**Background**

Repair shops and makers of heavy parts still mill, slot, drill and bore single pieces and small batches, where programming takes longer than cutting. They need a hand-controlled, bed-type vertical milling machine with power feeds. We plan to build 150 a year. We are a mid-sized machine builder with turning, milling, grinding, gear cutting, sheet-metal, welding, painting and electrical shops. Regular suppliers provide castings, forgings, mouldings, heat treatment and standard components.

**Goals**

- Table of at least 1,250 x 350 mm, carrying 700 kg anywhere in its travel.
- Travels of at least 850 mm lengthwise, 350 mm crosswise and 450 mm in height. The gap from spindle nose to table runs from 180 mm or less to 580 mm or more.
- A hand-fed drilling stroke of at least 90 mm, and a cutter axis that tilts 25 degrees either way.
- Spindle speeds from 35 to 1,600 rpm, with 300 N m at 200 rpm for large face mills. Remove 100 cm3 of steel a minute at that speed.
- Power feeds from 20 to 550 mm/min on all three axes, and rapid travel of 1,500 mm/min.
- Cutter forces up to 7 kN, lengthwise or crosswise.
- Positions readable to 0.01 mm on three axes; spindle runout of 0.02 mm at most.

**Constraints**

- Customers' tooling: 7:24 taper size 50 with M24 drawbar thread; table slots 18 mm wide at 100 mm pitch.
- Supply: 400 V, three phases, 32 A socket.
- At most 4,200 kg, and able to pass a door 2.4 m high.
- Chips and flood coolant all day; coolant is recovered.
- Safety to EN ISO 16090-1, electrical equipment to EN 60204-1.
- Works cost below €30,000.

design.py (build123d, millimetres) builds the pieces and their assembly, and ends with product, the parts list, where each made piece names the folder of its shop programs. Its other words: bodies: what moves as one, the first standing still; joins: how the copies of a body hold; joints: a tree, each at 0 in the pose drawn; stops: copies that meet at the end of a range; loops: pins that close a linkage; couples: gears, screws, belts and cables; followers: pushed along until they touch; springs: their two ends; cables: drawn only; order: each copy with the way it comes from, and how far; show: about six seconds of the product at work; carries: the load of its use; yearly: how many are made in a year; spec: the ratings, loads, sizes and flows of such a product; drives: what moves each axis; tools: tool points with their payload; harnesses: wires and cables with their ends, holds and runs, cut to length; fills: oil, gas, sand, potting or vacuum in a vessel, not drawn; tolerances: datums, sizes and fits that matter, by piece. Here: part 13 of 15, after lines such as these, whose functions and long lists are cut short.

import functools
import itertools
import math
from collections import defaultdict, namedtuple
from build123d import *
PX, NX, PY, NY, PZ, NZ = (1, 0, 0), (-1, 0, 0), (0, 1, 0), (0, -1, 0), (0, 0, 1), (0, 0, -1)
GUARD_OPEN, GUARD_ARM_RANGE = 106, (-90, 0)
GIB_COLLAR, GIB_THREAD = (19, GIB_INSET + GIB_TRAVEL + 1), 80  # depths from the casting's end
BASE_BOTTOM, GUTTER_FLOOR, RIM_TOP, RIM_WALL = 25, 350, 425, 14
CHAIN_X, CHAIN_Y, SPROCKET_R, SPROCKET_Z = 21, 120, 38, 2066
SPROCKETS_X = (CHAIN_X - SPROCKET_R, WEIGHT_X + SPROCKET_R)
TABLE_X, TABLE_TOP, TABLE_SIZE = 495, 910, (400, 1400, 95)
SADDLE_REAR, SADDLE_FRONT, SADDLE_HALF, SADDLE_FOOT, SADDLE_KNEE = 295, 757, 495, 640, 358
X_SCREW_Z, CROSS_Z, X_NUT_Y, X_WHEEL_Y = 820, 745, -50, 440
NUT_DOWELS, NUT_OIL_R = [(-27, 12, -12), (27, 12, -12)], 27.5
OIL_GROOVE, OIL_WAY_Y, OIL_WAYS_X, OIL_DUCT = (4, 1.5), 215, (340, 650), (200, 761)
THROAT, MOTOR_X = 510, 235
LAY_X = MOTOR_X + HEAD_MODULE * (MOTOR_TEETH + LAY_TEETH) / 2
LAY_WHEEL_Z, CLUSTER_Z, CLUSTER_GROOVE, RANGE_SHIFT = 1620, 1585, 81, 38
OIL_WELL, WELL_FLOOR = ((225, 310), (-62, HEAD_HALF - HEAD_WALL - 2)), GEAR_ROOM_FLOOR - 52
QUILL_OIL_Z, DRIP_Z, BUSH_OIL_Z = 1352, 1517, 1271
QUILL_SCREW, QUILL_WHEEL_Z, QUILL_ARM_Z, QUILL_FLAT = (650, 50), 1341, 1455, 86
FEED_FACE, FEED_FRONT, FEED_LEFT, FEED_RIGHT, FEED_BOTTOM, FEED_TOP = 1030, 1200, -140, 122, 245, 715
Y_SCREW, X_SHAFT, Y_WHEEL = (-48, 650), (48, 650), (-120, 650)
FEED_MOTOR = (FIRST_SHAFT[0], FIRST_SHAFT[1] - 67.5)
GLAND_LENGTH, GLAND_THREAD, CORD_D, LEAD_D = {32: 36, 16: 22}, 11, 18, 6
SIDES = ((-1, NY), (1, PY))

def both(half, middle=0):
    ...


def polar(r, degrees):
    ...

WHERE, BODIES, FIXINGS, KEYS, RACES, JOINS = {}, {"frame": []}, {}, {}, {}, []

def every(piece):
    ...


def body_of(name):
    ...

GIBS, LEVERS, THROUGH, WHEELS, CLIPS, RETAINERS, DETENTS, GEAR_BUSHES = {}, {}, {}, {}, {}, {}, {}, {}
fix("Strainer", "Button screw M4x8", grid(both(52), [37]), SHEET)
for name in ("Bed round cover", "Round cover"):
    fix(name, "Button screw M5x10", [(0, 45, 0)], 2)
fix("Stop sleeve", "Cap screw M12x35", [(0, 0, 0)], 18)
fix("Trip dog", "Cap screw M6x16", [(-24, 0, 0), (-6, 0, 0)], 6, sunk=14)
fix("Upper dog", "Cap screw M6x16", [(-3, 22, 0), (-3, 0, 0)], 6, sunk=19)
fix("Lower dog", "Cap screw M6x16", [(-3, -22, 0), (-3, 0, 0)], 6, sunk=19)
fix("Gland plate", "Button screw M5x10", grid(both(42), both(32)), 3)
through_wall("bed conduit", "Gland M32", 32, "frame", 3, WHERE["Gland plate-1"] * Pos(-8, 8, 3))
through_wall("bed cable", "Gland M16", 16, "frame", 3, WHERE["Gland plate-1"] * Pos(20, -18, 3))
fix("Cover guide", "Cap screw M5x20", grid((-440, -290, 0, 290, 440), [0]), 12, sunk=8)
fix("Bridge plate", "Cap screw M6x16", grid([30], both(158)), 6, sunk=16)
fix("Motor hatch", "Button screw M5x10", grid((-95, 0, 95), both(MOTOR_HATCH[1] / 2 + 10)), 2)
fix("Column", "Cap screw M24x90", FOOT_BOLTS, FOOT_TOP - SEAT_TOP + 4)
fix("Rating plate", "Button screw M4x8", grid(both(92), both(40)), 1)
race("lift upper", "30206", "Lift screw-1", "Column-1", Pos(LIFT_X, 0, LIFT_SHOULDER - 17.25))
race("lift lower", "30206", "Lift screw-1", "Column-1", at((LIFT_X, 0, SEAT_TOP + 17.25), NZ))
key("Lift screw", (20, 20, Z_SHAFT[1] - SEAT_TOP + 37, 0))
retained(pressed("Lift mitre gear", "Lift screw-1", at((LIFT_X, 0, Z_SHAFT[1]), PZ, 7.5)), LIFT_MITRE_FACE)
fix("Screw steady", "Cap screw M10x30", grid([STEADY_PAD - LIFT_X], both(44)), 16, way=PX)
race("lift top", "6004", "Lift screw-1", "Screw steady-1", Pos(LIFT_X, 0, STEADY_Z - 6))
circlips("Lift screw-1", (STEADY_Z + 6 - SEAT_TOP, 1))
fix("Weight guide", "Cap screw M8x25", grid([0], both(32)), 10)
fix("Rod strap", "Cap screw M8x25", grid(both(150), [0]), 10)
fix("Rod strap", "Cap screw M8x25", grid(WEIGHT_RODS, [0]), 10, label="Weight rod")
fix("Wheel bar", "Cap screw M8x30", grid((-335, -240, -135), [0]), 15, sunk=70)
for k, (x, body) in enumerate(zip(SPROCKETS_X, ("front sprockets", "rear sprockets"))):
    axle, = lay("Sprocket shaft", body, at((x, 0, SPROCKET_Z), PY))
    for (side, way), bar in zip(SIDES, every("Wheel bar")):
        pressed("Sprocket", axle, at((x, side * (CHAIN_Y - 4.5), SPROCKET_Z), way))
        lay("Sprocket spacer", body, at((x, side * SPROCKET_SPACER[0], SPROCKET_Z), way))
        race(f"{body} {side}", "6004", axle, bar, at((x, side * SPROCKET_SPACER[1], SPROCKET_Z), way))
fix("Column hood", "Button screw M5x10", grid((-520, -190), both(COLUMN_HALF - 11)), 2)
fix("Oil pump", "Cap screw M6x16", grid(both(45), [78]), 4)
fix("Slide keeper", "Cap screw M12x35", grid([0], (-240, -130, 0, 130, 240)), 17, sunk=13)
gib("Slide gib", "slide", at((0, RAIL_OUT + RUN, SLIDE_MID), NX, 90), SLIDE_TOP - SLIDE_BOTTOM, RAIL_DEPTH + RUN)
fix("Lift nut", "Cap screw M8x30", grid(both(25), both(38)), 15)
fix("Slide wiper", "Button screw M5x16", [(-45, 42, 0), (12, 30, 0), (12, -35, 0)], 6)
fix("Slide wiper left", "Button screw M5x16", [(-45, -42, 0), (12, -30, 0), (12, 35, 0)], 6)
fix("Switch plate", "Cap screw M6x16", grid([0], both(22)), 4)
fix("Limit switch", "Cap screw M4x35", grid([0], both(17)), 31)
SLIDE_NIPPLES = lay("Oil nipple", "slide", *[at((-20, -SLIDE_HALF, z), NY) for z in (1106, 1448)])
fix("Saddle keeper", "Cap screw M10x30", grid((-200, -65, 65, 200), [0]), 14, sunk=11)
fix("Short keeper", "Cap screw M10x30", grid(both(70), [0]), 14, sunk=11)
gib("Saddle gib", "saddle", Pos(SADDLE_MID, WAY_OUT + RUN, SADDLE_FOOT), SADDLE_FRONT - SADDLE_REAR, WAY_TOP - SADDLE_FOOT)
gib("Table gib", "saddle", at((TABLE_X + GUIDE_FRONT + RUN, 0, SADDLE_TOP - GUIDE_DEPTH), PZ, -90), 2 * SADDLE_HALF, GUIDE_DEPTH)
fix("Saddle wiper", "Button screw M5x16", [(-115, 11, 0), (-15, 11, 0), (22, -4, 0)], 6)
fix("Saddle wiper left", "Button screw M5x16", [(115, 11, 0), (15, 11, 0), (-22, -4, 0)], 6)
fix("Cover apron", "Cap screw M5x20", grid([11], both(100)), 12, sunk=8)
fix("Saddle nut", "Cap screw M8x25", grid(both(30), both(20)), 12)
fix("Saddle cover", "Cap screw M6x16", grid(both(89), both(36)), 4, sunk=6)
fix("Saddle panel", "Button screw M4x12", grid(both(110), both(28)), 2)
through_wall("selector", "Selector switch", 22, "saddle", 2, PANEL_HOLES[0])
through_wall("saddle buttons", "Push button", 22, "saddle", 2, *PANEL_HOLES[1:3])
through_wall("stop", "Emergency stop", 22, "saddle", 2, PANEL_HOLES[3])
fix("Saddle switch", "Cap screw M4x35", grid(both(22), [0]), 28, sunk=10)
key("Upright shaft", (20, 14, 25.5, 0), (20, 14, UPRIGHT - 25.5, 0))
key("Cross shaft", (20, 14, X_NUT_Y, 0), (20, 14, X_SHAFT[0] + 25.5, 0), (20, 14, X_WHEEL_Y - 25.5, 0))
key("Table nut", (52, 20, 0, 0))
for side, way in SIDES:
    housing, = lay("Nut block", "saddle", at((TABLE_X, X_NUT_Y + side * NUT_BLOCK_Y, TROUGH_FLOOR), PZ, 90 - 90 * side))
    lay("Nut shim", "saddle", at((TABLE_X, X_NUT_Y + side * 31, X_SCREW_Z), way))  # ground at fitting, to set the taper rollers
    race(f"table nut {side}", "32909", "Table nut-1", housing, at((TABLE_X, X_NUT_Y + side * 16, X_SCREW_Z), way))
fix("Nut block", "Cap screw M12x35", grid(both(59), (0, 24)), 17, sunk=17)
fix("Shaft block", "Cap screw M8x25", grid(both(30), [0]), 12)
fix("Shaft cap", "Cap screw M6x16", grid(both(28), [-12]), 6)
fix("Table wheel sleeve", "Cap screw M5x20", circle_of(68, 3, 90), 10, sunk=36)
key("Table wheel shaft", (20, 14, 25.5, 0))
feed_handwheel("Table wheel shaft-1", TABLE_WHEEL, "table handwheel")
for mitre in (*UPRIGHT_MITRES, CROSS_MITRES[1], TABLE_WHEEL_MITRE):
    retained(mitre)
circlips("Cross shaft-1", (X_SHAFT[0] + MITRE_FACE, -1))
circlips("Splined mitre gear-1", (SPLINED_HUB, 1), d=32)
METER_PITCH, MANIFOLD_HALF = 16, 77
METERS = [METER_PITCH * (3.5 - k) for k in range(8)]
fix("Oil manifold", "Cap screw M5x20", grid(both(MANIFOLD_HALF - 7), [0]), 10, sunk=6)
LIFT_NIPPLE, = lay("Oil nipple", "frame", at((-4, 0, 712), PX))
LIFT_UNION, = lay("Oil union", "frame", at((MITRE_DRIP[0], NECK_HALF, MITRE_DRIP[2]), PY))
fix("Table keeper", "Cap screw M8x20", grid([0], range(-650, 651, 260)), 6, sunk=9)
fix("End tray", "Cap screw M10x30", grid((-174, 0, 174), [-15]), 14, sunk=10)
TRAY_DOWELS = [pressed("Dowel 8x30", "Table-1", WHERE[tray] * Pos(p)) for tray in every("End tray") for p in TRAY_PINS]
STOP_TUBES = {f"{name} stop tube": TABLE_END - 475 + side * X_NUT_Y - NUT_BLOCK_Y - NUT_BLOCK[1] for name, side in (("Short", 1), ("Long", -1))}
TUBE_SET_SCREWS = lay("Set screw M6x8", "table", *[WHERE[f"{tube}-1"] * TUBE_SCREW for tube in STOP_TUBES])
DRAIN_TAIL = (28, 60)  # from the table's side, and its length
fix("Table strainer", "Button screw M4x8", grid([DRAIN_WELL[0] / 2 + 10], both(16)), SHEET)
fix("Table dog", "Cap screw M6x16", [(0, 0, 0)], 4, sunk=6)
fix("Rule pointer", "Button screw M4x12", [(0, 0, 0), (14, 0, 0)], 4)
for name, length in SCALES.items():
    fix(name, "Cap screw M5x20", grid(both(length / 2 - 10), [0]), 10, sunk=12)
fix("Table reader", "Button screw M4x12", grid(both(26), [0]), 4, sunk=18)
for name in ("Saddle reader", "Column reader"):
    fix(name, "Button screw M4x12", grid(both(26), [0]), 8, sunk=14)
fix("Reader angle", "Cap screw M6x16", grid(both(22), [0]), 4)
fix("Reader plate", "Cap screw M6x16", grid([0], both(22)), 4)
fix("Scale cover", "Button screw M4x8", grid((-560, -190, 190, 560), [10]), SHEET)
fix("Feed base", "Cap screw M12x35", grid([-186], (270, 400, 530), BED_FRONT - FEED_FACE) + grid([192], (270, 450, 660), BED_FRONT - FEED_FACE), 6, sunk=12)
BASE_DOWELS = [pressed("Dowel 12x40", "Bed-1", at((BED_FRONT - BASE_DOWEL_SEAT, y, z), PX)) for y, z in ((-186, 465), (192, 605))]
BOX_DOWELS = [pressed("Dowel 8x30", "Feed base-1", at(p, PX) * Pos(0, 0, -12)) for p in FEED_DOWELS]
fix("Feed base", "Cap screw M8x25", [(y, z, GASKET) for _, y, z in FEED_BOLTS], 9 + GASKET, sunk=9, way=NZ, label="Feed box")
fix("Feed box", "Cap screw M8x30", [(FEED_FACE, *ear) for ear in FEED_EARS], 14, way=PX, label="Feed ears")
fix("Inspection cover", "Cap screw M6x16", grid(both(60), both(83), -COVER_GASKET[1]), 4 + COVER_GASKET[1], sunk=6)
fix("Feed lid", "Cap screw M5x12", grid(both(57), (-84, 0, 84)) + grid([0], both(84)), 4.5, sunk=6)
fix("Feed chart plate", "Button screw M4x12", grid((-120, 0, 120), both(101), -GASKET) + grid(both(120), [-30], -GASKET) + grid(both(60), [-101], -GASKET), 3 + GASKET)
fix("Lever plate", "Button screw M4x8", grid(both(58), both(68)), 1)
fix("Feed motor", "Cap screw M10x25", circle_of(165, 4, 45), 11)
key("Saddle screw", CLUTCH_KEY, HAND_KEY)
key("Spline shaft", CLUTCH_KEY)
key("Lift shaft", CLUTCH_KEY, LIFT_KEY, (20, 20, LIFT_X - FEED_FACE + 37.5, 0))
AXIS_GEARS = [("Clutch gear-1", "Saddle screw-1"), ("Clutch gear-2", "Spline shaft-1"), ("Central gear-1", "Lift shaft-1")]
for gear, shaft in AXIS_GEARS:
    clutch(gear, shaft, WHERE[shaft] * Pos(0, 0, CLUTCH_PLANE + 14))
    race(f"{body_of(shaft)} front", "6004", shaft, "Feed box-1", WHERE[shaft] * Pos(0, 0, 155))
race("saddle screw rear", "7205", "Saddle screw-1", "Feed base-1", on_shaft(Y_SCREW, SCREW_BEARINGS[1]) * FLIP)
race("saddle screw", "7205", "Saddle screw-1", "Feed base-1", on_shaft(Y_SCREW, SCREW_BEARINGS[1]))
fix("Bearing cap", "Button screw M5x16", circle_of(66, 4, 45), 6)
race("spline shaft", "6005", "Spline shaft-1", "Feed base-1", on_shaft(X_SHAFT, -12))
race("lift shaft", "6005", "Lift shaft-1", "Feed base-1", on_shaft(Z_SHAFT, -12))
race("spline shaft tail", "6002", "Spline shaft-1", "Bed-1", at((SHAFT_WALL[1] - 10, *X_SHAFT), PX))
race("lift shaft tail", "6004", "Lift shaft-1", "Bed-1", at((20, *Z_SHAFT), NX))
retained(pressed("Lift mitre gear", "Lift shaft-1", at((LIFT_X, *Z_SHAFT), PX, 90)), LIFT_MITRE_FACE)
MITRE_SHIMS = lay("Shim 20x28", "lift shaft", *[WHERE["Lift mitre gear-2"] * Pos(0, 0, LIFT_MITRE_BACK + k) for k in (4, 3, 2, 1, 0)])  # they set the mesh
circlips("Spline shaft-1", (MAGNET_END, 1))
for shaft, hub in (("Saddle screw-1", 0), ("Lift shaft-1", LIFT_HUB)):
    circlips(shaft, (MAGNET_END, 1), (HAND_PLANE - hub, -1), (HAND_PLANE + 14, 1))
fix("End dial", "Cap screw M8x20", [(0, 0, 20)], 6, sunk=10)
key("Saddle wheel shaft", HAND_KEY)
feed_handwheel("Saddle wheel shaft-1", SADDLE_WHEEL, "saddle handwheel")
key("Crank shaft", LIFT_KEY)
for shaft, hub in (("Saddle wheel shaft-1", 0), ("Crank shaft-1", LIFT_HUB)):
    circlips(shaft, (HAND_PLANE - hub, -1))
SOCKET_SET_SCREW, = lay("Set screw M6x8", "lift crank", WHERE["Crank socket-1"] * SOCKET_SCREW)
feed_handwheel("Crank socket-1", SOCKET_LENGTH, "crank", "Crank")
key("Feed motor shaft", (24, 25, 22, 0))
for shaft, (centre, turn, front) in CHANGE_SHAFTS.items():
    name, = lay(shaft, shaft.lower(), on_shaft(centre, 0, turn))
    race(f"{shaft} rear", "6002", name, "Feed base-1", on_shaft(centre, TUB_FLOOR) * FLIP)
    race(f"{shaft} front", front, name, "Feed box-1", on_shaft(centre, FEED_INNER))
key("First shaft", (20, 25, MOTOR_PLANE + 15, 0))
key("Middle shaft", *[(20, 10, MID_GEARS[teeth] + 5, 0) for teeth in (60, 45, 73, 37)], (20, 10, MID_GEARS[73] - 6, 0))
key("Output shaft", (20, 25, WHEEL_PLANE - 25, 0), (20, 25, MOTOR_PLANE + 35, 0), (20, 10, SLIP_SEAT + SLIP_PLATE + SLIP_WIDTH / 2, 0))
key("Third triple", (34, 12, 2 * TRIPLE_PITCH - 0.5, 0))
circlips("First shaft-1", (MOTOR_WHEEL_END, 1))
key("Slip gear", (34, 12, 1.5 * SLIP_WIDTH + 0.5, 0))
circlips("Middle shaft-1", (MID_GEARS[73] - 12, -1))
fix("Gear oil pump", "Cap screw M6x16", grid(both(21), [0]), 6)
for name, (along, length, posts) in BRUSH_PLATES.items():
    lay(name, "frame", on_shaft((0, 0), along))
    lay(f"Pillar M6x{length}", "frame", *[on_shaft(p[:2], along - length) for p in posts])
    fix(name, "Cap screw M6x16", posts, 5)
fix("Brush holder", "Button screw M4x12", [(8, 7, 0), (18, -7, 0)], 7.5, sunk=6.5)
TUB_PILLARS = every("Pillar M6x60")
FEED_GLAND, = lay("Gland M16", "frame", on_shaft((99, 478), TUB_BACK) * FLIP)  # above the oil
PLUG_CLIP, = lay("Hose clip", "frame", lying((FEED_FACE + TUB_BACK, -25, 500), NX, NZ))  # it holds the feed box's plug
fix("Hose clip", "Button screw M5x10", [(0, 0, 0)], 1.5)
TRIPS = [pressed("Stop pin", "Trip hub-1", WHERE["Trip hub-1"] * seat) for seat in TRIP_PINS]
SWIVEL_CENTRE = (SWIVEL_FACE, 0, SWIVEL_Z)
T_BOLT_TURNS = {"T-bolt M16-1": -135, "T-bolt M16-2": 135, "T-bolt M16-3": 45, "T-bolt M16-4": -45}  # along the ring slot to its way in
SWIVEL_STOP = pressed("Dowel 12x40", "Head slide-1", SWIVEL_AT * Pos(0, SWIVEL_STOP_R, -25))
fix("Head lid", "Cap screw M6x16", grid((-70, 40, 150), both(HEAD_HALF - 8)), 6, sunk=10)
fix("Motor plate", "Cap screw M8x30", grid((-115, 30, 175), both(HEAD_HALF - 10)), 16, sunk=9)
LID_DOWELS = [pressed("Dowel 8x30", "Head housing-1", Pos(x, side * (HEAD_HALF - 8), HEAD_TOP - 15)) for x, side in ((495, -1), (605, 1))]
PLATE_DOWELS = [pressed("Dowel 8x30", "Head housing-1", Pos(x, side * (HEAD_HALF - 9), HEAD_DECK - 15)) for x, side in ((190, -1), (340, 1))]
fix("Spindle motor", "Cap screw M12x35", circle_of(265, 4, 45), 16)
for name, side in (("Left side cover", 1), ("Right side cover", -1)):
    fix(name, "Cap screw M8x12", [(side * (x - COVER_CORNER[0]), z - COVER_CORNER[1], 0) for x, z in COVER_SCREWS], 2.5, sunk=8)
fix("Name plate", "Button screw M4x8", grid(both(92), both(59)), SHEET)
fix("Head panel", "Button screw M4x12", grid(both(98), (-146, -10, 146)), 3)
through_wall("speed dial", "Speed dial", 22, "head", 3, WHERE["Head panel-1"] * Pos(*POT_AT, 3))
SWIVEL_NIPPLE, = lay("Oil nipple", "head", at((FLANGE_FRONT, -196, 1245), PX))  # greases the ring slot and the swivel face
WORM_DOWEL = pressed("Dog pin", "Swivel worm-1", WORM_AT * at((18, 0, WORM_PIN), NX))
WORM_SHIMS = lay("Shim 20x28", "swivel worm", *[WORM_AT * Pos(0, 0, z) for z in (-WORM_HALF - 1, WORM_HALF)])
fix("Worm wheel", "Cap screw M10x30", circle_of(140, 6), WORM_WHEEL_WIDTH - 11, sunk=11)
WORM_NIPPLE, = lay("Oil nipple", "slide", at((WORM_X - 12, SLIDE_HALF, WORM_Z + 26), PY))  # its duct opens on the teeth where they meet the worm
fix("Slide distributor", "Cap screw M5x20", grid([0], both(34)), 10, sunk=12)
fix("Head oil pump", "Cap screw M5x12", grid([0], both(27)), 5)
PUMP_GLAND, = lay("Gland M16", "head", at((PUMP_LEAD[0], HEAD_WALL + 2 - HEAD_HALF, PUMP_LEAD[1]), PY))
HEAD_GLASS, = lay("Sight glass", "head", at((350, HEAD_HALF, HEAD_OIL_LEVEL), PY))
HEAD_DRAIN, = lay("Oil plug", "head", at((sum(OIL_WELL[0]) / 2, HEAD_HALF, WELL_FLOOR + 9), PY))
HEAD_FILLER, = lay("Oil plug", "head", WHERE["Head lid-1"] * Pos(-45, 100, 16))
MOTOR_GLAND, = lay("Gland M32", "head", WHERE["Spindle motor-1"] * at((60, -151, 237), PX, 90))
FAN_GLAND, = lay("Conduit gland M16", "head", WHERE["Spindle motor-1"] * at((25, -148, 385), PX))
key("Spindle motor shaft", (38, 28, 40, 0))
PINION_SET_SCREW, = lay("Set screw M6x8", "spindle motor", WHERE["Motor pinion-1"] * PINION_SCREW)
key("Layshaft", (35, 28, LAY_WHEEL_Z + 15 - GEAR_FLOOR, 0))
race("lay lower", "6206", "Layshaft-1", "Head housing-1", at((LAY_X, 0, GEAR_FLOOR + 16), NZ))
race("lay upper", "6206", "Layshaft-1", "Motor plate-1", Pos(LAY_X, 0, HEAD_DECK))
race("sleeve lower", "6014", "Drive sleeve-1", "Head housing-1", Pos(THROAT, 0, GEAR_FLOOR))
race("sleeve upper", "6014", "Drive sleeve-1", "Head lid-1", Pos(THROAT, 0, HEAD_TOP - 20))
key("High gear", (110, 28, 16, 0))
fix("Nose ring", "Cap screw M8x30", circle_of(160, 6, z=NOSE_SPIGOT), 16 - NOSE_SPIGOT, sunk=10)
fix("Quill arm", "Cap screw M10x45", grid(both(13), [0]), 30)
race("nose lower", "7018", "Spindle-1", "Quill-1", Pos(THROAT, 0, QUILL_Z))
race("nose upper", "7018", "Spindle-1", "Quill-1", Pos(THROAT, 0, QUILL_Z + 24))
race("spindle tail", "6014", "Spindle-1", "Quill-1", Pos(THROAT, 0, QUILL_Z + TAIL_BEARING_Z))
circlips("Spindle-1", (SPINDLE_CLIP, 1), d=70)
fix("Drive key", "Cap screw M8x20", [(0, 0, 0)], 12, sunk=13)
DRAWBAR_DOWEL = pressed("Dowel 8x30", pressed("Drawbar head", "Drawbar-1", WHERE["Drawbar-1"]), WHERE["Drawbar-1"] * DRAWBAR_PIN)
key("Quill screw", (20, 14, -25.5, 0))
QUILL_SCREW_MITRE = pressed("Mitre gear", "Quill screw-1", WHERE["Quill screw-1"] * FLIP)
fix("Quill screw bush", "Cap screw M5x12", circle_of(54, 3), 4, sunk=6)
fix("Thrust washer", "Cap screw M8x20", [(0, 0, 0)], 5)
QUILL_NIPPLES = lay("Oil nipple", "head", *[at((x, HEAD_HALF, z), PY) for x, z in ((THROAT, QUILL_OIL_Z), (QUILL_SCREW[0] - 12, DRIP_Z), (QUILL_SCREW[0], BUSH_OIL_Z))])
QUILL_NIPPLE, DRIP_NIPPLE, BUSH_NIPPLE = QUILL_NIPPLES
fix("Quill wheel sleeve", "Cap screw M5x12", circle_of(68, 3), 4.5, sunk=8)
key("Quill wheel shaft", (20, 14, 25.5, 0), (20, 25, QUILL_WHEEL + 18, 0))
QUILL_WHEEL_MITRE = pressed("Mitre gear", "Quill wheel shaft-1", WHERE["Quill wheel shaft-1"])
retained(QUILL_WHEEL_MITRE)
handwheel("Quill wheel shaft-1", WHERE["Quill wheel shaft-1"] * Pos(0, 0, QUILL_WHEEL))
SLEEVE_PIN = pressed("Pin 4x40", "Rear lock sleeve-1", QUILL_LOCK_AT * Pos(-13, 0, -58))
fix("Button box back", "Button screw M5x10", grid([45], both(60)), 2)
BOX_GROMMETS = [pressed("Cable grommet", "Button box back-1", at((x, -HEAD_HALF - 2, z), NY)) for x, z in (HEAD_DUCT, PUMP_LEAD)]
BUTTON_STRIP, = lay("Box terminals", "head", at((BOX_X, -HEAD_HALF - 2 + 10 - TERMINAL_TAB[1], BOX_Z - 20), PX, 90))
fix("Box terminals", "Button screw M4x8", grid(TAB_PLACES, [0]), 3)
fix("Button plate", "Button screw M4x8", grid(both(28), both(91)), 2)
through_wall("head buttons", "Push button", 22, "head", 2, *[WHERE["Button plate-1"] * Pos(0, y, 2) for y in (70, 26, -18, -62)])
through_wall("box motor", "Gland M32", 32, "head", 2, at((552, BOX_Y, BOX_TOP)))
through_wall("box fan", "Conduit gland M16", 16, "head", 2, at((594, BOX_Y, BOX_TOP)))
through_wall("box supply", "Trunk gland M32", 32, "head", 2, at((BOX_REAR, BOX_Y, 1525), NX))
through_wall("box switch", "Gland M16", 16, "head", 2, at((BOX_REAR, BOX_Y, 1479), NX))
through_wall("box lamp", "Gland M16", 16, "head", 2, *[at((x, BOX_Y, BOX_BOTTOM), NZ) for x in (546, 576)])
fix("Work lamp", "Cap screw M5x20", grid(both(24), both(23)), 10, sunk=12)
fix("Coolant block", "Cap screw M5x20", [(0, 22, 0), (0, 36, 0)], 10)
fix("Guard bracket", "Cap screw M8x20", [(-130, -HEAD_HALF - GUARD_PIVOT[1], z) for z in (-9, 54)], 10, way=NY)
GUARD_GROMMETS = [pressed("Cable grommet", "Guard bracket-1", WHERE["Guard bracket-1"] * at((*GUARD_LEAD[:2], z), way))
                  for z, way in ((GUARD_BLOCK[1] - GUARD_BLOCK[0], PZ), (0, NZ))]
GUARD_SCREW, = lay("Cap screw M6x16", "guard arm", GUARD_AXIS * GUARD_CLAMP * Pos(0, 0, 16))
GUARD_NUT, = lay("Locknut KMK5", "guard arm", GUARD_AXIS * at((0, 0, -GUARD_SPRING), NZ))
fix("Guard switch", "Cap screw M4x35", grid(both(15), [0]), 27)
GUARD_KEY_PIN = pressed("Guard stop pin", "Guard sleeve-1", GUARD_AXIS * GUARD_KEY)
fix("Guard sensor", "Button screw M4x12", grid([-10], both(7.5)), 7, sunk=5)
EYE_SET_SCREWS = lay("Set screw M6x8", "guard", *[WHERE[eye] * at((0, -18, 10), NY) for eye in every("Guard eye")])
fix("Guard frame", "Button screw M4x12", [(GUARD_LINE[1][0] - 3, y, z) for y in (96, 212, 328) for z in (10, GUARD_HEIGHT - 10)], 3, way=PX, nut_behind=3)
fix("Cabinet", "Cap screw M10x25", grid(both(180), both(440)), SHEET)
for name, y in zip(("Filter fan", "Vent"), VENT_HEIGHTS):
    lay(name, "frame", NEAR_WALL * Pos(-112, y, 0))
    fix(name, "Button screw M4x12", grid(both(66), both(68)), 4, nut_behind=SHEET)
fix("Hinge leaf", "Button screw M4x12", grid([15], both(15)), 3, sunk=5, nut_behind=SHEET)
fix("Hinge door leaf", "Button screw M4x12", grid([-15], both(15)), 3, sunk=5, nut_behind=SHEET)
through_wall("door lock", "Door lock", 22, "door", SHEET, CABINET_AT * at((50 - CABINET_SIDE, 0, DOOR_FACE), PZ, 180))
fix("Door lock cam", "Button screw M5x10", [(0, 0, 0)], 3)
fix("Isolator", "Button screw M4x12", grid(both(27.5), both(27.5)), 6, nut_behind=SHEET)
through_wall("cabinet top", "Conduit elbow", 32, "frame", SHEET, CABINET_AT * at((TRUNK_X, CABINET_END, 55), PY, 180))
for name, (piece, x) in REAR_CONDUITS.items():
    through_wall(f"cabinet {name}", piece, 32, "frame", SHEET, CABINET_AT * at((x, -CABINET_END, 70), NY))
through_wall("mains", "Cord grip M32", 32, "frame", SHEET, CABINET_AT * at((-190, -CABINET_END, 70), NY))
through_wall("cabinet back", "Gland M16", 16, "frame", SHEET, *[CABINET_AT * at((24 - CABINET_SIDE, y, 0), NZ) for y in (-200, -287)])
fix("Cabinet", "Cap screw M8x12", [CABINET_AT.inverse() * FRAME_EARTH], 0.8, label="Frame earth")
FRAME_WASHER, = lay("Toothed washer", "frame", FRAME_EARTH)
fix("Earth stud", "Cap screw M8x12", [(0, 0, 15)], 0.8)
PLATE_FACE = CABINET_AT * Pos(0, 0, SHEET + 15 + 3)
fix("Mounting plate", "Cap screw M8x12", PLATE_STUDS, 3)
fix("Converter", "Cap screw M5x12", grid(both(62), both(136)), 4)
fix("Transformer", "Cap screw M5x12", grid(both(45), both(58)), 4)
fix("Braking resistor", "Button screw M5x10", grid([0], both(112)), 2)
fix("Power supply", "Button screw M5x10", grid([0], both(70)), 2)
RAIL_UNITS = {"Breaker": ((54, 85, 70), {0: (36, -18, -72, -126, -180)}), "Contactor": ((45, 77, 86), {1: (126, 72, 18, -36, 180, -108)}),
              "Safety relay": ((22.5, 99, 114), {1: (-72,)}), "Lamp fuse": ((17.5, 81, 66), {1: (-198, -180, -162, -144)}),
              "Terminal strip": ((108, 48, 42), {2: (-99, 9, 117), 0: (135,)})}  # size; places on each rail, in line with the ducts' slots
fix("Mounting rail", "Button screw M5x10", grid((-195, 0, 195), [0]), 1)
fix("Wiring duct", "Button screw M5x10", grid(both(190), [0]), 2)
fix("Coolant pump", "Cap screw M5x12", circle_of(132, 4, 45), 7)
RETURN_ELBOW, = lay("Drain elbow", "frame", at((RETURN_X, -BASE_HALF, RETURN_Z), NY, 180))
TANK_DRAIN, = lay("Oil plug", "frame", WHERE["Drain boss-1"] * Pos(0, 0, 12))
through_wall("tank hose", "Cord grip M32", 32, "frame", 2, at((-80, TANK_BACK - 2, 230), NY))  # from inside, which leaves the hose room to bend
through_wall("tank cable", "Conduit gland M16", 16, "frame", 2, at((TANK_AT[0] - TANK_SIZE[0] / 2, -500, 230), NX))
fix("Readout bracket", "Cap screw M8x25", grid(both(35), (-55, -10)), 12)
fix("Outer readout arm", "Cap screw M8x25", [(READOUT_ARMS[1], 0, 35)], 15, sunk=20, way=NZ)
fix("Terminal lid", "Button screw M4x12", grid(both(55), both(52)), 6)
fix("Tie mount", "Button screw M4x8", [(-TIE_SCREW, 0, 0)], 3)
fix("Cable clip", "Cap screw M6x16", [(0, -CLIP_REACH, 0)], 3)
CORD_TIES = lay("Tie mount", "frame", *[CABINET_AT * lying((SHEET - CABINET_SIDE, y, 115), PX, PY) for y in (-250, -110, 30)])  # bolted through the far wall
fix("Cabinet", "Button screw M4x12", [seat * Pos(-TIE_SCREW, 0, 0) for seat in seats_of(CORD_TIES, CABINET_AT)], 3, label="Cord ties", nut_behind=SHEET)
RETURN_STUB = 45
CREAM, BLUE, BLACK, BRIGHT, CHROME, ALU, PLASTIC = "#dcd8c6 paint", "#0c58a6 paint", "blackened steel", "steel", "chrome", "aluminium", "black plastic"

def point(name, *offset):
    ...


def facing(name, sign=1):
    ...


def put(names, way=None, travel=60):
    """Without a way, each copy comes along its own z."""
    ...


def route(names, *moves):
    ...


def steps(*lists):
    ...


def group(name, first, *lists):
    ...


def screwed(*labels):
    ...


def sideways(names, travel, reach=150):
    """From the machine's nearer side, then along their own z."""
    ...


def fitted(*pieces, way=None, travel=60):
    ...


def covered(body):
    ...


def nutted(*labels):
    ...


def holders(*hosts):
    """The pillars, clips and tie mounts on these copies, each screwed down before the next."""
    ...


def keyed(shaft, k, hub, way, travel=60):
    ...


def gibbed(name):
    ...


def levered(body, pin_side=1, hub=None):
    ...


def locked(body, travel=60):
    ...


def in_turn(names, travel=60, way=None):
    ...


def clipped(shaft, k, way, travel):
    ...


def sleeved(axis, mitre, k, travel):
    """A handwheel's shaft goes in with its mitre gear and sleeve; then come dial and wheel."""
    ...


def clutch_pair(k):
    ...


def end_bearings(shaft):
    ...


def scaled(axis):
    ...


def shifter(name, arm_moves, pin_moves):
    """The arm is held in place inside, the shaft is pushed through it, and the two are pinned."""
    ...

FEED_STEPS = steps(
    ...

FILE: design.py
    group("middle shaft", "Middle shaft", *[put(f"Gear spacer-{k + 1}", NX, 230) + keyed("Middle shaft", k, f"Change gear {teeth}", NX, 220) for k, teeth in enumerate((60, 45, 73))],
          keyed("Middle shaft", 4, "Pump eccentric", NX, 140), clipped("Middle shaft", 0, NX, 130),
          put("Gear spacer-4"), keyed("Middle shaft", 3, "Change gear 37", PX), put("Shim 15x22"), end_bearings("Middle shaft")),
    group("feed hood", "Feed box", put("Saddle wheel shaft", travel=110), put(KEYS["Saddle wheel shaft"].names[0], travel=8),
          *[route(name, (-18.5, 0, 0), (0, 60, 0), (-150, 0, 0)) for name in ("Hand gear 36-2", *CLIPS["Saddle wheel shaft-1"])],
          put("Crank shaft", travel=130), keyed("Crank shaft", 0, "Hand gear 24", NX, 150), clipped("Crank shaft", 0, NX, 150),
          route(["Feed switch-2", "Feed switch shaft-2"], (0, 120, 0), (-150, 0, 0)), route(["Feed switch-3", "Feed switch shaft-3"], (0, -120, 0), (-150, 0, 0))),
    group("feed box", "Feed base", put(["Feed motor-1", "Feed motor shaft-1"], NX),
          *[route(name, (-28, 0, 0), (0, math.copysign(150, point(name)[1] - FEED_MOTOR[0]), 0)) for name in FIXINGS["Feed motor"].names], keyed("Feed motor shaft", 0, "Feed pinion", PX, 140),
          put(TUB_PILLARS, travel=130), put("Pillar M6x70"), put([FEED_GLAND, PLUG_CLIP]), put(FIXINGS["Hose clip"].names[2]),
          put("@first shaft", PX, 130), route("@output shaft", (10, 0, 0), (0, -18, 0), (290, 0, 0)),
          route("@rear brushes", (0, 15.2, 0), (250, 0, 0)), put(FIXINGS["Rear brush plate"].names, travel=80),
          *[put(RACES[label], PX) for label in ("saddle screw rear", "saddle screw")], put("Shaft seal 25x40x5", NX, 130), put("Shaft seal 32x45x7", NX),
          put("Saddle screw", NX, 260), put("Locknut KMK5-1", PX, 220), fitted("Bearing cap", travel=220), put("@spline shaft", PX, 820), put("@lift shaft", PX, 1080),
          *[put(f"@loose gear {k + 1}", PX, 200) + keyed(shaft.rpartition("-")[0], 0, clutch_pair(k + 1), PX, 180) + put(CLIPS[shaft][0], PX, 130) for k, (_, shaft) in enumerate(AXIS_GEARS)],
          put("Collar lining", travel=160), put("@slip gear", PX, 160), keyed("Slip gear", 0, "Slip hub", PX, 150), put("Slip lining", travel=140), put(KEYS["Output shaft"].names[2], travel=8),
          in_turn(["Slip plate", *every("Disc spring"), "Slip nut"], 130, PX), put(RACES["Output shaft front"]),
          route("@third shaft", (10, 0, 0), (0, -4, -4), (290, 0, 0)), route("@middle shaft", (10, 0, 0), (0, 14, -47), (290, 0, 0)),
          route(["Gear oil pump-1", "Pump plunger-1"], (0, 0, -45), (200, 0, 0)), screwed("Gear oil pump"), put("@brushes", PX, 140), screwed("Brush plate"),
          *[clipped(shaft, 1, PX, 90) + keyed(shaft, 1, gear, PX, 90) + clipped(shaft, 2, PX, 90) for shaft, gear in (("Saddle screw", "Hand gear 36-1"), ("Lift shaft", "Hand gear 48"))],
          put(BOX_DOWELS), put("Box gasket", travel=220), put("@feed hood", PX, 220), screwed("Feed box"), put(FIXINGS["Feed ears"].names, travel=175), put("Shaft seal 20x35x6", PX),
          *[put(RACES[f"{body_of(shaft)} front"]) for _, shaft in AXIS_GEARS], put("Bore plug"), fitted("End dial"),
          shifter("First", [(0, 0, -23), (22, 0, 0), (0, 0, -62), (0, -3, 0), (128, 0, 0)], [(0, 0, -50), (150, 0, 0)]),
          shifter("Third", [(0, 0, -82.5), (0, 3, 0), (150, 0, 0)], [(0, 0, -30), (150, 0, 0)])),
    put(BASE_DOWELS), put("@feed box", PX, 1100), screwed("Feed base"), *[route(shim, (-35, 0, 0), (0, 0, 200)) for shim in MITRE_SHIMS],
    route(KEYS["Lift shaft"].names[2], (0, 0, 20), (-40, 0, 0), (0, 0, 150)),
    *[route(name, (-35, 0, 0), (0, 0, 200)) for name in ("Lift mitre gear-2", *RETAINERS["Lift mitre gear-2"])],
    put("Lid gasket"), put("Window gasket"), fitted("Feed lid", "Feed chart plate", "Lever plate"), covered("frame"), put(every("Oil plug")[:2]), put("Sight glass-1"),
    *[levered(body) for body in ("third lever", "first lever", "saddle lever", "lift lever")],
    in_turn(WHEELS["Saddle wheel shaft-1"]), put("Crank socket"), put(SOCKET_SET_SCREW), in_turn(WHEELS["Crank socket-1"]))

TABLE_STEPS = steps(
    group("table", "Table", fitted("Table keeper"), put("Table rule"), put("Slot nut M6-1", NY, 280), put("Slot nut M6-2", PY, 380), fitted("Table dog")),
    put("@table", PY, 900), gibbed("Table gib"), put("Table screw", NY, 1500),
    *[group(tube.lower(), tube, put(screw)) + put(f"@{tube.lower()}", way, 300) for tube, screw, (_, way) in zip(STOP_TUBES, TUBE_SET_SCREWS, SIDES)], put("Drain elbow-1"), fitted("Table strainer"),
    put(TRAY_DOWELS), put("End tray"),
    *[route(FIXINGS["End tray"].names[3 * k:3 * k + 3], (0, side * 45, 0), (0, 0, 100)) + route(f"Nut M20-{k + 1}", (0, side * 160, 0), (0, 0, -200)) for k, side in enumerate((-1, 1))],
    scaled("Table"), fitted("Scale cover", "Rule pointer"),
    group("trip hub", "Trip hub", put(TRIPS)), locked("left table lock", 170), locked("right table lock", 170), levered("table lever", hub="@trip hub"))

COLUMN_STEPS = steps(
    group("lift screw", "Lift screw", put("Flinger", NZ, 190)),
    group("column", "Column", put(RACES["lift upper"]), put("Shaft seal 35x62x7", PZ), put([LIFT_NIPPLE, LIFT_UNION]),
          put("@lift screw", PZ, 1450), put(RACES["lift lower"], travel=130), put("Locknut KMK6", travel=110),
          keyed("Lift screw", 0, "Lift mitre gear-1", NZ), in_turn(RETAINERS["Lift mitre gear-1"])),
    put("@column", PZ, 130), put("Dowel 16x80", travel=100),
    *[sideways(names[:6], 92) + route(names[6], (0, 0, 92), (100, -100, 0)) + route(names[7], (0, 0, 92), (100, 100, 0)) for names in (every("Washer M24"), FIXINGS["Column"].names)],
    put("Weight rod", PZ, 1450), group("counterweight", "Counterweight", put(every("Chain anchor")[:2]), fitted("Weight guide")), put("@counterweight", PZ, 960),
    fitted("Rod strap", travel=120), screwed("Weight rod"),
    group("slide", "Head slide", fitted("Lift nut", travel=220), put(every("Chain anchor")[2:]), put(SLIDE_NIPPLES), put(SWIVEL_STOP),
          put(every("Hose clip")[:2]), put(FIXINGS["Hose clip"].names[:2]),
          fitted("Slide distributor"), put("Swivel worm", PX, 80), put(WORM_SHIMS, PX, 80), put("Worm shaft", travel=330), put(WORM_DOWEL), put(WORM_NIPPLE)),
    put("@slide", PZ, 1160), put("Slide gib", PZ, 1050), *[sideways([name], GIB_THREAD) for name in FIXINGS["Slide gib"].names],
    group("steady", "Screw steady", put(RACES["lift top"])), put("@steady", PZ, 470), screwed("Screw steady"), clipped("Lift screw", 0, PZ, 450),
    put("Slide keeper-1", NY, 100), put("Slide keeper-2", PY, 100), sideways(FIXINGS["Slide keeper"].names, 50),
    fitted("Slide wiper", "Slide wiper left", "Switch plate", "Reader plate", "Stop sleeve", "Upper dog", "Lower dog"),
    put(["Limit switch-1", "Limit plunger-1"], NY), screwed("Limit switch"), scaled("Column"), locked("slide lock"),
    *[group(body, f"Sprocket shaft-{k + 1}", *[put(every(piece)[2 * k:2 * k + 2]) for piece in ("Sprocket", "Sprocket spacer")], put(RACES[f"{body} -1"]))
      for k, body in enumerate(("front sprockets", "rear sprockets"))],
    group("far wheel bar", "Wheel bar-2", put(RACES["front sprockets 1"]), put(RACES["rear sprockets 1"])),
    group("chain wheels", "Wheel bar-1", put("@front sprockets", PY), put("@rear sprockets", PY), put("@far wheel bar", PY)),
    put("@chain wheels", PZ, 120), screwed("Wheel bar"), fitted("Column hood", travel=120), fitted("Round cover", "Rating plate", "Oil pump"),
    holders("Column-1", "Reader plate-1"))

HEAD_STEPS = steps(
    group("range gears", "High gear", keyed("High gear", 0, "Bull gear", NZ)),
    group("range fork", "Range fork", put("Fork sleeve")),
    group("motor plate", "Motor plate", put("Tower seal")),
    group("layshaft", "Layshaft", keyed("Layshaft", 0, "Lay wheel", PZ), put(RACES["lay upper"]), put(RACES["lay lower"], NZ)),
    group("spindle motor", ["Spindle motor-1", "Spindle motor shaft-1"], keyed("Spindle motor shaft", 0, "Motor pinion", NZ, 90), put(PINION_SET_SCREW)),
    group("quill", "Spindle", put("Nose ring", PZ, 650), put(RACES["nose lower"], travel=620), put(RACES["nose upper"], travel=600), put("Locknut KMK18", travel=570),
          put("Quill", travel=620), put(RACES["spindle tail"], travel=380), clipped("Spindle", 0, PZ, 360), screwed("Nose ring"), fitted("Drive key")),
    group("quill screw", "Quill screw", keyed("Quill screw", 0, QUILL_SCREW_MITRE, NZ, 70), put("Quill arm", PZ, 90)),
    group("lock sleeve", "Rear lock sleeve", put(SLEEVE_PIN, NX)),
    group("head panel", "Head panel", put("Speed display"), put(["Speed dial-1", "Speed knob-1"]), put(THROUGH["speed dial"][1])),

    group("head", "Head housing", put(RACES["sleeve lower"], PZ, 270), fitted("Head oil pump", travel=250), holders("Head housing-1"), route(PUMP_GLAND, (0, 15, 0), (0, 0, 200)),
          route("@range gears", (0, 0, -30), (-150, 0, 0), (0, 0, 10), (-65, 0, 0), (0, 0, 230)), route("@layshaft", (0, 0, 20), (-20, 0, 0), (0, 0, 250)),
          put("Drive sleeve", travel=270), shifter("Range", [(0, 0, 200)], [(-60, 0, 0), (0, 0, 200)]), route("@range fork", (56, 0, 0), (0, 0, 200)), put("Fork rod", travel=270),
          put(LID_DOWELS + PLATE_DOWELS), put([HEAD_GLASS, HEAD_DRAIN]), put(QUILL_NIPPLES, travel=100),
          put("@motor plate", PZ, 130), screwed("Motor plate"), put(RACES["sleeve upper"]), fitted("Head lid"), put("Shaft seal 70x100x10", NZ, 280),
          put("@spindle motor", PZ, 190), sideways(FIXINGS["Spindle motor"].names, 40), put("@lock sleeve", PX, 280), put("Front lock sleeve", travel=210),
          put("Quill wiper"), put("@quill", NZ, 650), put("Quill key", travel=130), fitted("Worm wheel"), put(HEAD_FILLER),
          route("@quill screw", (0, 0, 11), (150, 0, 0)), screwed("Quill arm"), fitted("Quill screw bush", travel=70), fitted("Thrust washer"), put("Quill pointer"),
          sleeved("Quill", QUILL_WHEEL_MITRE, 2, 130), put("@head panel", PX), screwed("Head panel"), put("Quill lock screw", travel=260), levered("quill lock", -1),
          fitted("Left side cover", "Right side cover", "Name plate"), covered("head"), levered("range lever"), put("Core plug"), put(SWIVEL_NIPPLE, travel=20), put("Swivel scale", NY)),
    [{"put": [bolt], "turn": {"at": SWIVEL_CENTRE, "axis": PX, "angle": angle}, "from": PX, "travel": 60} for bolt, angle in T_BOLT_TURNS.items()],
    put("@head", PX, 120), sideways("Washer M16", 25), sideways("Nut M16", 25),
    put("Collet chuck", NZ, 120), group("drawbar", "Drawbar", put("Drawbar head"), put(DRAWBAR_DOWEL)), put("@drawbar", PZ, 600), put("Drawbar cap"),
    group("box back", "Button box back", put("Earth stud-3"), put("Terminal tab", NY)),
    group("button box", "Button box", put("@box back", PY), route(BOX_GROMMETS, (0, -30, 0), (90, 0, 0)),
          *[put(THROUGH[label][0], travel=45) + steps(*[route(nut, *moves, (160, 0, 0)) for nut in THROUGH[label][1]]) for label, *moves in (
              ("box motor", (0, 0, -16)), ("box fan", (0, 0, -16)), ("box lamp", (0, 0, 10), (-5, 0, 0), (0, 0, 45)),
              ("box switch", (16, 0, 0), (0, 0, 25)), ("box supply", (16, 0, 0), (0, 0, 25)))],
          *[route(name, (0, -20, 0), (0, 0, -30), (150, 0, 0)) for name in ("Toothed washer-3", FIXINGS["Earth stud"].names[2])]),
    put("@button box", NY), route(FIXINGS["Button box back"].names, (0, -35, 0), (60, 0, 0)),
    put(BUTTON_STRIP, travel=110), put(FIXINGS["Box terminals"].names[2:], travel=110), put([MOTOR_GLAND, FAN_GLAND]),
    group("screen", "Guard frame", put("Guard eye", (*polar(1, 225 - GUARD_OPEN), 0)), put("Guard pane", NZ, 200), screwed("Guard frame")),
    group("guard rod", "Guard rod", put("Sensor tab", NZ, 220), fitted("Guard sensor"), holders("Guard rod-1"),
          put("@screen", NZ, 210), put("Guard stop pin-1", travel=20), put(EYE_SET_SCREWS, travel=12)),
    group("guard", "Guard bracket", put(GUARD_GROMMETS), put("Stop pin-3"), put("Guard sleeve", travel=90), put(["Ball plunger-4", "Plunger ball-4"]),
          route(["Guard switch-1", "Guard plunger-1"], (-13.5, 0, 0), (0, 0, -60)), screwed("Guard switch"), put("Guard disc spring"), put(GUARD_NUT),
          put("@guard rod", NZ, 370), put(GUARD_KEY_PIN, travel=20), put(GUARD_SCREW, travel=20)),
    put("@guard", NY, 150), screwed("Guard bracket"),
    group("coolant cock", "Coolant block", put("Hose tail"), put(["Coolant cock-1", "Cock handle-1"], PX), put("Coolant nozzle", PX)),
    put("@coolant cock", NY, 200), screwed("Coolant block"), put("Work lamp"),
    *[route(name, (0, -35, 0), (math.copysign(30, point(name)[0] - point("Work lamp-1")[0]), 0, 0), (0, 0, 40), (0, -300, 0)) for name in FIXINGS["Work lamp"].names])

OUTWARD = facing("Cabinet-1")
OUTFIT_STEPS = steps(
    group("cabinet", "Cabinet", put("Plate stud", travel=240), put(["Earth stud-1", "Earth stud-5"]), put(CORD_TIES), screwed("Cord ties"), put("Cabinet rim"),
          put(["Toothed washer-1", "Toothed washer-5"]), put(THROUGH["cabinet back"][0]),
          route(THROUGH["cabinet back"][1], tuple(20 * v for v in OUTWARD), (0, -80, 0), tuple(240 * v for v in OUTWARD)),
          put(FIXINGS["Earth stud"].names[::4]), put("Door seal"),
          *[put(name) + put(FIXINGS[name].names, travel=14) + route(FIXINGS[name].nuts, (0, 100, 0), tuple(240 * v for v in OUTWARD)) for name in ("Filter fan", "Vent")],
          nutted("cabinet top", "cabinet power", "cabinet control", "mains"),
          put(["Isolator-1", "Isolator handle-1"]), screwed("Isolator"), put(FIXINGS["Hinge leaf"].nuts)),
    put("@cabinet", OUTWARD), screwed("Cabinet"), put(FRAME_WASHER), screwed("Frame earth"), put("Mains plug"),
    group("switchgear", "Mounting plate", fitted("Converter", "Braking resistor", "Transformer", "Power supply", "Mounting rail"), in_turn(every("Wiring duct"), 70), screwed("Wiring duct"),
          holders("Mounting plate-1"), *[in_turn(every(name)) for name in RAIL_UNITS]),
    put("@switchgear", OUTWARD, 240), screwed("Mounting plate"),
    group("tank", "Coolant tank", put("Tank end"), put("Drain boss"), put("Return pipe"), put("Tank weir", PZ, 300), put("Pump shelf", travel=160),
          *[route(name, (30, 0, 0), (0, 0, 60)) for name in ("Earth stud-4", "Toothed washer-4")],
          nutted("tank hose", "tank cable"), put(TANK_DRAIN), fitted("Coolant pump", travel=320)),
    put("@tank", NY),
    fitted("Readout bracket"), put("Stop pin-4"), put("Inner readout arm"), put("Friction washer-1"), put("Pivot screw-1"),
    group("readout", "Outer readout arm", put("Readout"), screwed("Outer readout arm")), put("Stop pin-5"), put("@readout", PZ),
    holders("Inner readout arm-1", "Outer readout arm-1"), put("Friction washer-2"), put("Pivot screw-2"),
    # The field cables are drawn in and connected; then everything is closed over them.
    route(FIXINGS["Earth stud"].names[3], (30, 0, 0), (0, 0, 60)), put("Tank lid", PZ), fitted("Motor hatch", "Saddle cover", "Terminal lid"),
    group("saddle panel", "Saddle panel", nutted("selector", "saddle buttons", "stop")), put("Panel visor"), put("@saddle panel", PX), screwed("Saddle panel"),
    group("button plate", "Button plate", nutted("head buttons")), put("@button plate", PX), screwed("Button plate"), in_turn(every("Duct lid")),
    group("door", "Cabinet door", put("Earth stud-2"), put("Toothed washer-2"), put(FIXINGS["Earth stud"].names[1]),
          put(["Door lock-1", "Door lock spindle-1"]), put(THROUGH["door lock"][1]), fitted("Door lock cam"),
          *[put([f"Hinge leaf-{k}", f"Hinge door leaf-{k}"]) for k in (1, 2)], screwed("Hinge door leaf")),
    route("@door", (0, -15, 0), tuple(60 * v for v in OUTWARD)), put(FIXINGS["Hinge leaf"].names))


# ======================================================================== Chains, hoses and pipes

def port(name, offset, way):
    return [body_of(name), point(name, *offset), way]


def line(d, finish, start, *between, end):
    """A hose through (body, point, point, ...), running smoothly from each point to the next."""
    stations = [start, *[[body, p] for body, *points in between for p in points], end]
    for before, here, after in zip(stations, stations[1:-1], stations[2:]):
        run = (Vector(here[1]) - Vector(before[1])).normalized() + (Vector(after[1]) - Vector(here[1])).normalized()
        here.append(tuple(round(v, 3) for v in run.normalized()))
    return {"d": d, "finish": finish, "through": stations}


def gland(label, k=0):
    return THROUGH[label][0][k]


def laid(d, body, *corners, finish):
    """A pipe inside a housing, in straight runs with a bend at each corner."""
    corners = [Vector(p) for p in corners]
    runs = [(a, b) for a, b in zip(corners, corners[1:]) if (b - a).length > 0.1]
    stations = []
    for k, (a, b) in enumerate(runs):
        way, bend = (b - a).normalized(), min(3 * d, 0.45 * (b - a).length)
        for p in (a + way * bend * (k > 0), b - way * bend * (k < len(runs) - 1)):
            stations.append([body, [round(v, 2) for v in p], [round(v, 4) for v in way]])
    return {"d": d, "finish": finish, "through": stations}


def chain(k):
    """Roller chain 10B-1 from the slide over both sprockets to the counterweight."""
    y, wrap = both(CHAIN_Y)[k], SPROCKET_R + 8.5
    return {"d": 10, "finish": BLACK, "through": [
        port(f"Chain anchor-{k + 3}", (0, 0, 27), PZ), ["frame", (SPROCKETS_X[0] + wrap, y, SPROCKET_Z), PZ], *[["frame", (x, y, SPROCKET_Z + wrap), NX] for x in SPROCKETS_X],
        ["frame", (SPROCKETS_X[1] - wrap, y, SPROCKET_Z), NZ], port(f"Chain anchor-{k + 1}", (0, 0, 27), NZ)]}


RUBBER, HOSE, PIPE = "black rubber", "#b9a98a plastic", "brass"
TANK_OUTLET = port(gland("tank hose"), (0, 0, -GLAND_THREAD), PY)
CABLES = [
    line(16, HOSE, TANK_OUTLET, ("frame", (-76, -400, 320), (-64, -398, 470), (-56, -310, 680)),
         ("slide", (-39, -254, 1023), (-38, -254, 1256), (-30, -254, 1467), (-10, -254, 1506), (36, -262, 1518)), ("head", (96, -262, 1475), (128, -250, 1370), (170, -220, 1292)),
         end=port("Hose tail-1", (0, 0, 42), PX)),
    laid(13, "frame", point("Coolant pump-1", 0, 85, -127), point("Coolant pump-1", 0, 150, -127), point(gland("tank hose"), 0, 0, 70), TANK_OUTLET[1], finish=HOSE),
    chain(0), chain(1)]

# Oil pipes and drains
MANIFOLD_OUTLETS = [point("Oil manifold-1", x, -28, 8) for x in METERS]
JET_MAIN = [point("Head oil pump-1", *p) for p in ((-28, 0, 32), (-36, 0, 32), (-36, 0, 90), (-15, -145, 90), (-15, -145, LAY_WHEEL_Z + 7 - WELL_FLOOR))]
JETS = [((LAY_X + THROAT) / 2, -40, LAY_WHEEL_Z + 7), (MOTOR_X + 43, -40, LAY_WHEEL_Z + 15), (THROAT + 20, -72, CLUSTER_Z + CLUSTER_GROOVE + 7)]  # at the two meshes and the fork


def oil_pipe(k, height, *corners):
    """From the metering unit k, along the saddle's back at a height, to its union."""
    x, y, _ = MANIFOLD_OUTLETS[k]
    union, out = f"Oil union-{k + 1}", SADDLE_REAR - 24
    return laid(4, "saddle", MANIFOLD_OUTLETS[k], (x, y, 730), (out, y, 730), (out, y - 30, height), *corners, point(union, 0, 0, 24), point(union, 0, 0, 10), finish=PIPE)


def trough_pipe(k, reach, *corners):
    """One of the five pipes that pass through the saddle's back into the trough."""
    y, z = (middle + off for middle, off in zip(OIL_DUCT, polar(5, 72 * (k - 3))))
    return oil_pipe(k, z, (SADDLE_REAR - 24, y, z), (reach, y, z), *corners)

CABLES += [
    line(8, RUBBER, port("Oil pump-1", (-54, 37, 45), PX), ("frame", (-110, 330, 800), (80, 400, 540)), ("saddle", (245, 440, 690)), end=port("Oil manifold-1", (-MANIFOLD_HALF - 11, 0, 8), NY)),
    line(8, RUBBER, port("Oil pump-1", (-54, 37, 70), PX), ("frame", (-120, 380, 1000)), ("slide", (-40, 400, 1250), (5, 360, 1480)), end=port("Slide distributor-1", (0, 0, 32), NY)),
    line(4, RUBBER, port("Oil pump-1", (-54, 37, 20), PX), ("frame", (-135, 275, 930), (-90, 262, 790), (-25, 225, 728)), end=port(LIFT_UNION, (0, 0, 10), NY)),
    oil_pipe(0, 726), oil_pipe(1, 720), oil_pipe(2, 790),
    trough_pipe(3, TABLE_X + 20), trough_pipe(4, 545, (578, 150, OIL_DUCT[1]), (578, Y_SCREW[0], OIL_DUCT[1])), trough_pipe(5, 530, (548, 150, OIL_DUCT[1]), (548, X_SHAFT[0], OIL_DUCT[1])),
    trough_pipe(6, 408, (408, -150, OIL_DUCT[1]), (TABLE_X - 38, -150, OIL_DUCT[1]), (TABLE_X - 38, -150, X_SCREW_Z + NUT_OIL_R)),
    trough_pipe(7, TABLE_X - 38, (TABLE_X - 38, 50, OIL_DUCT[1]), (TABLE_X - 38, 50, X_SCREW_Z + NUT_OIL_R)),
    line(40, RUBBER, port(RETURN_ELBOW, (-DRAIN_TAIL[1], 0, DRAIN_TAIL[0]), PX), ("frame", (355, -450, 58), (390, -531, 43), (355, -612, 28)), end=port("Return pipe-1", (0, 0, RETURN_STUB), NX)),
    *[laid(4, "head", *JET_MAIN, (x, *JET_MAIN[-1][1:]), (x, JET_MAIN[-1][1], z), (x, y, z), finish=PIPE) for x, y, z in JETS],
    laid(4, "head", point(DRIP_NIPPLE, 0, 0, -12), point(DRIP_NIPPLE, 0, 0, -60), (*QUILL_SCREW, DRIP_Z), finish=PIPE),
    laid(4, "frame", *[point("Gear oil pump-1", x, -12, 18) for x in (-20, -112)], (FEED_FACE + 18, -112, 692), (FEED_FACE + 18, -85, 695), finish=PIPE),
    line(40, RUBBER, port("Drain elbow-1", (-DRAIN_TAIL[1], 0, DRAIN_TAIL[0]), PY), ("table", (255, 1180, 740)), ("saddle", (270, 850, 570)), ("frame", (300, 440, 505)),
         end=["frame", (300, 340, GUTTER_FLOOR + 30), NZ])]


# ======================================================================== Wiring

# Supplies: 3 x 400 V 32 A through the isolator Q0; 230 V and 24 V AC from the transformer T1, behind Q5; 24 V DC 10 A from the power supply G1. Both 24 V returns are earthed.
# Spindle motor 7.5 kW: Q1, K5, converter U1 with its braking resistor R1. Its fan: Q2, K1. Feed motor 1.1 kW: Q3, interlocked K2 and K3. Coolant pump: Q4, K4.
# Four like fuses of 4 A: F1 for the lamp; F2 for the head's buttons and the safety chain; F3, through the safety relay K6, for contactors and clutches; F4 for readout, oil pumps and cabinet fan.
# Safety chain: guard switch, guard sensor, slide limit, saddle limit, stop button, K6. K7 changes over from the feed clutch to the rapid clutch.
# X1 is the terminal strip and X2 the trunk terminals, both in the cabinet
AMPS = {net: amps for nets, amps in {
    "MAINS1 MAINS2 MAINS3 L1 L2 L3": 22, "1L1 1L2 1L3 5L1 5L2 5L3": 18, "U1 V1 W1": 15, "3L1 3L2 3L3 U3 V3 W3 DC+ BRAKE": 3, "2L1 2L2 2L3 U2 V2 W2 4L1 4L2 4L3 U4 V4 W4": 0.3,
    "6L1 6L2 230L 230N": 1, "24AC LAMP LAMP0": 1.5, "24V": 6, "F3 ON 0V": 3, "AUX": 2, "CL_X CL_Y CL_Z CL_FEED CL_RAPID": 0.7, "OIL": 0.5, "+24V MAIN RUN FWD FWD2 REV REV2 COOL": 0.2,
    "RAPID SHOT GUARD1 GUARD2 SAFE1 SAFE2 SAFE3 S21 S22 RESET CW CCW STOP C24 COM": 0.1, "AO GND AI 10V": 0.01, "PE N": 0}.items() for net in nets.split()}
EARTH = "green-yellow"
PHASES, NUMBERED, LEADS, DIN_47100 = ("brown", "black", "grey", "blue"), ("black",) * 12, ("brown", "blue", "black"), ("white", "brown", "green", "yellow", "grey", "pink", "blue", "red")
FIELD_STEP = "Pivot screw-2"  # the machine stands complete, with its door, lids and panels still off


def spot(place, *offset):
    return tuple(round(v, 2) for v in (place * Pos(*offset or (0, 0, 0))).position)


def heading(place, way):
    return tuple(round(v, 4) + 0.0 for v in (place * Pos(way)).position - place.position)


def on_plate(*points):
    return [spot(PLATE_FACE, p) for p in points]


def plug(on, by, place, **more):
    """An end that leaves place along its z."""
    return {"on": on, "by": by, "at": spot(place), "out": heading(place, PZ), "row": heading(place, PX), **more}


def row(on, place, pins, pitch, by="ferrule", **more):
    """Named terminals, side by side along the x of place."""
    pins = pins.split()
    return plug(on, by, place, pins={pin: spot(place, pitch * (k - (len(pins) - 1) / 2), 0, 0) for k, pin in enumerate(pins)}, **more)
